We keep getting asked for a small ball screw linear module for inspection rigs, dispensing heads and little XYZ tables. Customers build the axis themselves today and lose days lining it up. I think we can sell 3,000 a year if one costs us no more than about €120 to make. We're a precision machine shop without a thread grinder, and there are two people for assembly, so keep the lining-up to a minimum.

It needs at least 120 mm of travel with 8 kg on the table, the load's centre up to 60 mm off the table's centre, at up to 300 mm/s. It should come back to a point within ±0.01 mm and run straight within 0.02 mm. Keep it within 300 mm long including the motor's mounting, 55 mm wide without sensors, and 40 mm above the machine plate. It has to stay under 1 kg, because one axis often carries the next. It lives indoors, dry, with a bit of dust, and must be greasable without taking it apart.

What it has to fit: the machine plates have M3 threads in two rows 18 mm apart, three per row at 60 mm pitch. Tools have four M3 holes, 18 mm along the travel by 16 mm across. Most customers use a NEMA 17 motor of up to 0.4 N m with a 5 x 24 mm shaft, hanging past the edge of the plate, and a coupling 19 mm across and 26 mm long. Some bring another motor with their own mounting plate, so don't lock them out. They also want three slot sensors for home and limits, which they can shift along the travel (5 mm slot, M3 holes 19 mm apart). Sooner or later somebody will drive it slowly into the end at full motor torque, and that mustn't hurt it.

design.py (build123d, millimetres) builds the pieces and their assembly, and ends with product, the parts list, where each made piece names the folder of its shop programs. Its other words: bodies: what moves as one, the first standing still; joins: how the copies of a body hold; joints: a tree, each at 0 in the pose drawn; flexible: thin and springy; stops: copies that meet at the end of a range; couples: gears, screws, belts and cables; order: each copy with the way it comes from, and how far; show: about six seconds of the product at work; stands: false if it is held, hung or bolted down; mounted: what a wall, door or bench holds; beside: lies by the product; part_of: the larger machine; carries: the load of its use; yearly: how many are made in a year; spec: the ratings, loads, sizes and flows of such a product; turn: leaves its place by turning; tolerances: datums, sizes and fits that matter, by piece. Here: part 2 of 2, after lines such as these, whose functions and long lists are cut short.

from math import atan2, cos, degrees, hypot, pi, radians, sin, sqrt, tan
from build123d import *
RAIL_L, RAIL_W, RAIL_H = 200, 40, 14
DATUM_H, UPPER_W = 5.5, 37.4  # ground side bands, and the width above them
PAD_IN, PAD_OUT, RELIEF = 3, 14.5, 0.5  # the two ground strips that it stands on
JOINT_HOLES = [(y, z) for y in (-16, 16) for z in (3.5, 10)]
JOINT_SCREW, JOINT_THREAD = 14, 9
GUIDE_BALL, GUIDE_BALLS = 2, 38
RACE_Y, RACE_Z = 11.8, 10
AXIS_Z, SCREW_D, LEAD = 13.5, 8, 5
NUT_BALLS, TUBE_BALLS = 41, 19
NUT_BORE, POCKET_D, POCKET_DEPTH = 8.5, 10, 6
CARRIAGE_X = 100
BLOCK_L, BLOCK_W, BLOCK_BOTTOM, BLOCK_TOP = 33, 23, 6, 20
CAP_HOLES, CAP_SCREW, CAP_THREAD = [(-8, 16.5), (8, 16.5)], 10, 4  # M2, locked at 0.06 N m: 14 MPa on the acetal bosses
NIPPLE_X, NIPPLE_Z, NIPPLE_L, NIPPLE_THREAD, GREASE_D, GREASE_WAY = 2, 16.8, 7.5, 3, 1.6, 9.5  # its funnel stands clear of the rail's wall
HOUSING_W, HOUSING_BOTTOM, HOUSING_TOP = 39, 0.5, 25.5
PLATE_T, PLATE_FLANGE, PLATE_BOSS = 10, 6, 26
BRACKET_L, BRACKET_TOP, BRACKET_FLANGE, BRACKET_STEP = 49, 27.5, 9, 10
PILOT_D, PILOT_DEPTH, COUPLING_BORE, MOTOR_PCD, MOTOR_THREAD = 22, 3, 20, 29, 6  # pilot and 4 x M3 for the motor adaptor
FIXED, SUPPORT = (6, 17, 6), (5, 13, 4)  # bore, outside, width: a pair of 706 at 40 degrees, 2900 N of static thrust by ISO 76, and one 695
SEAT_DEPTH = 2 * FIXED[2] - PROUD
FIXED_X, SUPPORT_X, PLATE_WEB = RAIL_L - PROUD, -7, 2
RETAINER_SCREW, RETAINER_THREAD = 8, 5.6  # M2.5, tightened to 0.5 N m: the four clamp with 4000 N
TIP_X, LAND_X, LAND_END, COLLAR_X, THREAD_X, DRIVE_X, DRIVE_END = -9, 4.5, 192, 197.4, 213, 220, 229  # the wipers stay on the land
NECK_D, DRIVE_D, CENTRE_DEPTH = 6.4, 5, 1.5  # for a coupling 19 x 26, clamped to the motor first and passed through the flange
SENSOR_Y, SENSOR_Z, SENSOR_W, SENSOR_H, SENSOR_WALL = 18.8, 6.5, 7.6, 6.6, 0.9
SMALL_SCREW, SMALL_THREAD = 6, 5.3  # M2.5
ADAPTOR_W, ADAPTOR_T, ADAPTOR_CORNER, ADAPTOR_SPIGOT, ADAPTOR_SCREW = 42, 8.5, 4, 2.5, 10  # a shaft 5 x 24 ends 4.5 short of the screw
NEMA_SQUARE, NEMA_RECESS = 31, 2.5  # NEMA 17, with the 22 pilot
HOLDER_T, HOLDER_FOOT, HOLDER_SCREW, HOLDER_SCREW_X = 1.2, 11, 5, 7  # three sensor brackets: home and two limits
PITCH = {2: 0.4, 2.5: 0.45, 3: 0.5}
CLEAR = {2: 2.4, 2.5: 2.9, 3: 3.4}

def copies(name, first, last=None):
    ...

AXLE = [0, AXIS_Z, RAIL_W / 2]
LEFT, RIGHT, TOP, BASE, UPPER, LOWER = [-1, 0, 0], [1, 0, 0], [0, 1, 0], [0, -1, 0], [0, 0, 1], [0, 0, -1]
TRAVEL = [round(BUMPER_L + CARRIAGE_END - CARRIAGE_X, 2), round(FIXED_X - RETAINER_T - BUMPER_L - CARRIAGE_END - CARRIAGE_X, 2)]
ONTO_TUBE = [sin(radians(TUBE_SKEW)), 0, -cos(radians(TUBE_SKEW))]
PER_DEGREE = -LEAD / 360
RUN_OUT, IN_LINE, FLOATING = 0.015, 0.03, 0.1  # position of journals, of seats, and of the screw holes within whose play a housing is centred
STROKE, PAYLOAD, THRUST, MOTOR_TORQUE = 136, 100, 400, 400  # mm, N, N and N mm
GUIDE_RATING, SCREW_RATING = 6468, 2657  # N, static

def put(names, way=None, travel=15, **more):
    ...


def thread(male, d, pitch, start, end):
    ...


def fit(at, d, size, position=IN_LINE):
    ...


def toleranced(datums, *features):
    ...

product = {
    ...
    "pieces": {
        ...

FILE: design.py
        "Circlip": {"bought": "shaft circlip DIN 471 5 x 0.6, groove 4.8 x 0.7", "material": "spring steel", "finish": "blackened spring steel", "grams": 0.09, "flexible": True},
        "Set screw": {"bought": "set screw with brass tip M3 x 4, socket 1.5", "material": "steel, 45H", "finish": "black steel", "grams": 0.14,
                      "threads": thread(True, 3, PITCH[3], [0, 0, 0.7], [0, 0, 4])},
        "Grease nipple": {"bought": "miniature funnel-type grease nipple M3, long, for a pointed nozzle", "material": "stainless steel", "finish": "stainless steel", "grams": 0.9,
                          "threads": thread(True, 3, PITCH[3], [0, 0, -NIPPLE_THREAD], [0, 0, 0])},
        "Adaptor screw": {"bought": f"ISO4762 M3x{ADAPTOR_SCREW}", "finish": "stainless steel"},
        "Sensor screw": {"bought": f"ISO4762 M3x{HOLDER_SCREW}", "finish": "stainless steel"},
        "Sensor nut": {"bought": "ISO4032 M3", "finish": "stainless steel"},
        "Housing screw": {"bought": f"ISO4762 M3x{JOINT_SCREW}", "finish": "stainless steel"},
        "Button screw": {"bought": f"ISO7380 M2.5x{SMALL_SCREW}", "finish": "stainless steel"},
        "Retainer screw, thread lock": {"bought": f"ISO7380 M2.5x{RETAINER_SCREW}", "finish": "stainless steel"},
        "Long pan screw, thread lock": {"bought": f"ISO7045 M2x{CAP_SCREW}", "finish": "stainless steel"},
        "Short pan screw, thread lock": {"bought": "ISO7045 M2x3", "finish": "stainless steel"},
    },
    "bodies": {
        "frame": ["Rail-1"],
        "screw": ["Ball screw-1", "Spacer-1", "Locknut-1", "Set screw-1", "Circlip-1", "Support bearing inner ring-1", *copies("Fixed bearing inner ring", 2)],
        "carriage": ["Block-1", "Tube clamp-1", "Flag-1", "Grease nipple-1", *copies("Long pan screw, thread lock", 4), *copies("Short pan screw, thread lock", 4),
                     *[copy for name in ("Turn guide", "Return cap", "Wiper", "Wiper plate", "Ball retainer", "Return tube half") for copy in copies(name, 2)],
                     *copies("Guide ball", 2 * GUIDE_BALLS), *copies("Nut ball", NUT_BALLS + TUBE_BALLS)],  # the balls roll round their circuits
    },
    "joins": [["Bumper-1", "End plate-1", "press"], ["Bumper-2", "Bearing retainer-1", "press"],
              ["Circlip-1", "Ball screw-1", "snap"]],
    "joints": [
        {"name": "turn", "type": "hinge", "on": "frame", "moves": "screw", "at": AXLE, "axis": RIGHT, "range": [round(x / PER_DEGREE, 1) for x in TRAVEL[::-1]]},
        {"name": "stroke", "type": "slide", "on": "frame", "moves": "carriage", "at": [CARRIAGE_X, RACE_Z, RAIL_W / 2], "axis": RIGHT, "range": TRAVEL},
    ],
    "couples": [{"follows": "stroke", "drive": "turn", "ratio": PER_DEGREE, "between": ["Nut ball-21", "Ball screw-1"]}],
    "stops": [{"joint": "stroke", "at": TRAVEL[0], "between": ["Wiper plate-2", "Bumper-1"]},
              {"joint": "stroke", "at": TRAVEL[1], "between": ["Wiper plate-1", "Bumper-2"]}],
    "order": [
        put("Rail-1"),
        {"group": "carriage", "steps": [
            put("Block-1"),
            # Grease and a mandrel hold the loose balls until the screw goes in
            *[put(ball, RIGHT, 25, lead=LEAD, at=AXLE) for ball in copies("Nut ball", NUT_BALLS)],
            {"group": "tube", "steps": [
                put("Return tube half-1"),
                *[put(copies("Nut ball", NUT_BALLS + first, NUT_BALLS + TUBE_BALLS)[::2], ONTO_TUBE, 6) for first in (1, 2)],
                put("Return tube half-2", ONTO_TUBE, 6)]},
            put("@tube", BASE), put("Tube clamp-1", BASE), put(copies("Short pan screw, thread lock", 2), BASE),
            put("Turn guide-1", RIGHT), put("Turn guide-2", LEFT),
            *[put(copies("Guide ball", i - 1, i), LEFT, 25) for i in range(GUIDE_BALLS, 0, -2)],
            *[put(copies("Guide ball", i, i + 1), RIGHT, 25) for i in range(GUIDE_BALLS + 1, 2 * GUIDE_BALLS, 2)],
            put("Return cap-1", RIGHT), put("Return cap-2", LEFT),
            put("Ball retainer-1", LOWER), put("Ball retainer-2", UPPER),
            put("Wiper-1", RIGHT), put("Wiper plate-1", RIGHT), put(copies("Long pan screw, thread lock", 2), RIGHT),
            put("Wiper-2", LEFT), put("Wiper plate-2", LEFT), put(copies("Long pan screw, thread lock", 3, 4), LEFT),
            put("Grease nipple-1", LOWER),
            put("Ball screw-1", RIGHT, 140, lead=LEAD, at=AXLE)]},
        put("@carriage", RIGHT, 215),
        {"group": "bracket", "steps": [
            put("Motor bracket-1"),
            put(["Fixed bearing outer ring-2", "Fixed bearing inner ring-2"], LEFT), put(["Fixed bearing outer ring-1", "Fixed bearing inner ring-1"], LEFT),
            put("Bearing retainer-1", LEFT), put(copies("Retainer screw, thread lock", 4), LEFT), put("Bumper-2", LEFT)]},
        put("@bracket", RIGHT, 45), put(copies("Housing screw", 5, 8), path=[[14.5, 0, 0]]),
        put("Spacer-1", path=[[20, 0, 0], [0, 25, 0]]), put("Locknut-1", path=[[17, 0, 0], [0, 25, 0]]), put("Set screw-1", TOP, 20),
        {"group": "end plate", "steps": [put("End plate-1"), put("Bumper-1", RIGHT)]},
        put("@end plate", LEFT, 25), put(copies("Housing screw", 4), LEFT, 20),
        put(["Support bearing outer ring-1", "Support bearing inner ring-1"], LEFT), put("Circlip-1", LEFT),
        put("Flag-1", UPPER), put(copies("Short pan screw, thread lock", 3, 4), UPPER),
        put("Sensor rail-1", UPPER), put(copies("Button screw", 2), UPPER),
        put(["Motor adaptor-1", *copies("Adaptor screw", 4)], UPPER),
        *[step for i in (1, 2, 3) for step in (
            {"group": f"holder {i}", "steps": [put(f"Sensor bracket-{i}"), put(f"Sensor screw-{i}", RIGHT), put(f"Sensor nut-{i}", LEFT)]},
            put(f"@holder {i}", UPPER))],
    ],
    "show": [{"move": {"turn": -4800}, "seconds": 1.5}, {"move": {"turn": 4950}, "seconds": 3}, {"move": {"turn": 0}, "seconds": 1.5}],
    "stands": False,
    "mounted": ["Rail-1"],
    "beside": ["Motor adaptor-1", *copies("Adaptor screw", 4), *[copy for name in ("Sensor bracket", "Sensor screw", "Sensor nut") for copy in copies(name, 3)]],
    "part_of": "positioning machine",  # which brings motor, coupling, sensors and guards
    "carries": [{"on": ["Block-1"], "newtons": PAYLOAD, "way": BASE}],
    "tolerances": {
        "Rail": toleranced([[RAIL_L / 4, PAD_IN + 1, 0], [RAIL_L / 4, RAIL_W / 2, DATUM_H / 2]],
                           *[{"at": [x, y, z], "d": 3, "position": FLOATING} for x in (2, RAIL_L - 2) for y, z in JOINT_HOLES]),
        "Block": toleranced([[0, 0, BLOCK_TOP], [0, -BLOCK_W / 2, BLOCK_TOP - 1]], fit([0, 0, AXIS_Z], NUT_BORE, "H7")),
        "Ball screw": toleranced([[FIXED_X + 1, 0, FIXED[0] / 2], [SUPPORT_X + 1, 0, SUPPORT[0] / 2]], fit([FIXED_X + 1, 0, 0], FIXED[0], "h5", RUN_OUT),
                                 fit([SUPPORT_X + 1, 0, 0], SUPPORT[0], "js5", RUN_OUT), fit([DRIVE_END - 3, 0, 0], DRIVE_D, "h6", RUN_OUT)),
        "End plate": toleranced([[0, 0, HOUSING_TOP - 1], [SUPPORT_X, 0, AXIS_Z + SUPPORT[1] / 2]], fit([SUPPORT_X, 0, AXIS_Z], SUPPORT[1], "H7"),
                                *[{"at": [-2, y, z], "d": CLEAR[3], "position": FLOATING} for y, z in JOINT_HOLES]),
        "Motor bracket": toleranced([[0, 0, HOUSING_TOP - 1], [2, 0, AXIS_Z + FIXED[1] / 2]], fit([2, 0, AXIS_Z], FIXED[1], "H7"),
                                    fit([BRACKET_L - 1, 0, AXIS_Z], PILOT_D, "H7"), {"at": [SEAT_DEPTH, 0, AXIS_Z + FIXED[1] / 2 - 1], "place": 0.03},
                                    *[{"at": [2, y, z], "d": CLEAR[3], "position": FLOATING} for y, z in JOINT_HOLES]),
        "Motor adaptor": toleranced([[0, NEMA_SQUARE / 2, ADAPTOR_T], [0, PILOT_D / 2, ADAPTOR_T + 1]],
                                    fit([0, 0, ADAPTOR_T + 1], PILOT_D, "h7"), fit([0, 0, 1], PILOT_D, "H7")),
    },
    "spec": {
        "size": [PLATE_T + RAIL_L + BRACKET_L, BRACKET_TOP, RAIL_W / 2 + SENSOR_Y + SENSOR_H], "grams": 770, "rpm": 6000,
        "mates": [["Motor bracket-1", f"PCD {MOTOR_PCD}"], ["Motor adaptor-1", "NEMA 17 mount"], ["Block-1", "M3"]],
        "work": [{"drive": "turn", "by": "motor", "out": "stroke", "travel": STROKE, "newtons": THRUST, "rated": MOTOR_TORQUE}],
        "loads": [{"on": "Block-1", "newtons": GUIDE_RATING, "way": BASE}, {"joint": "stroke", "newtons": SCREW_RATING}],
    },
}
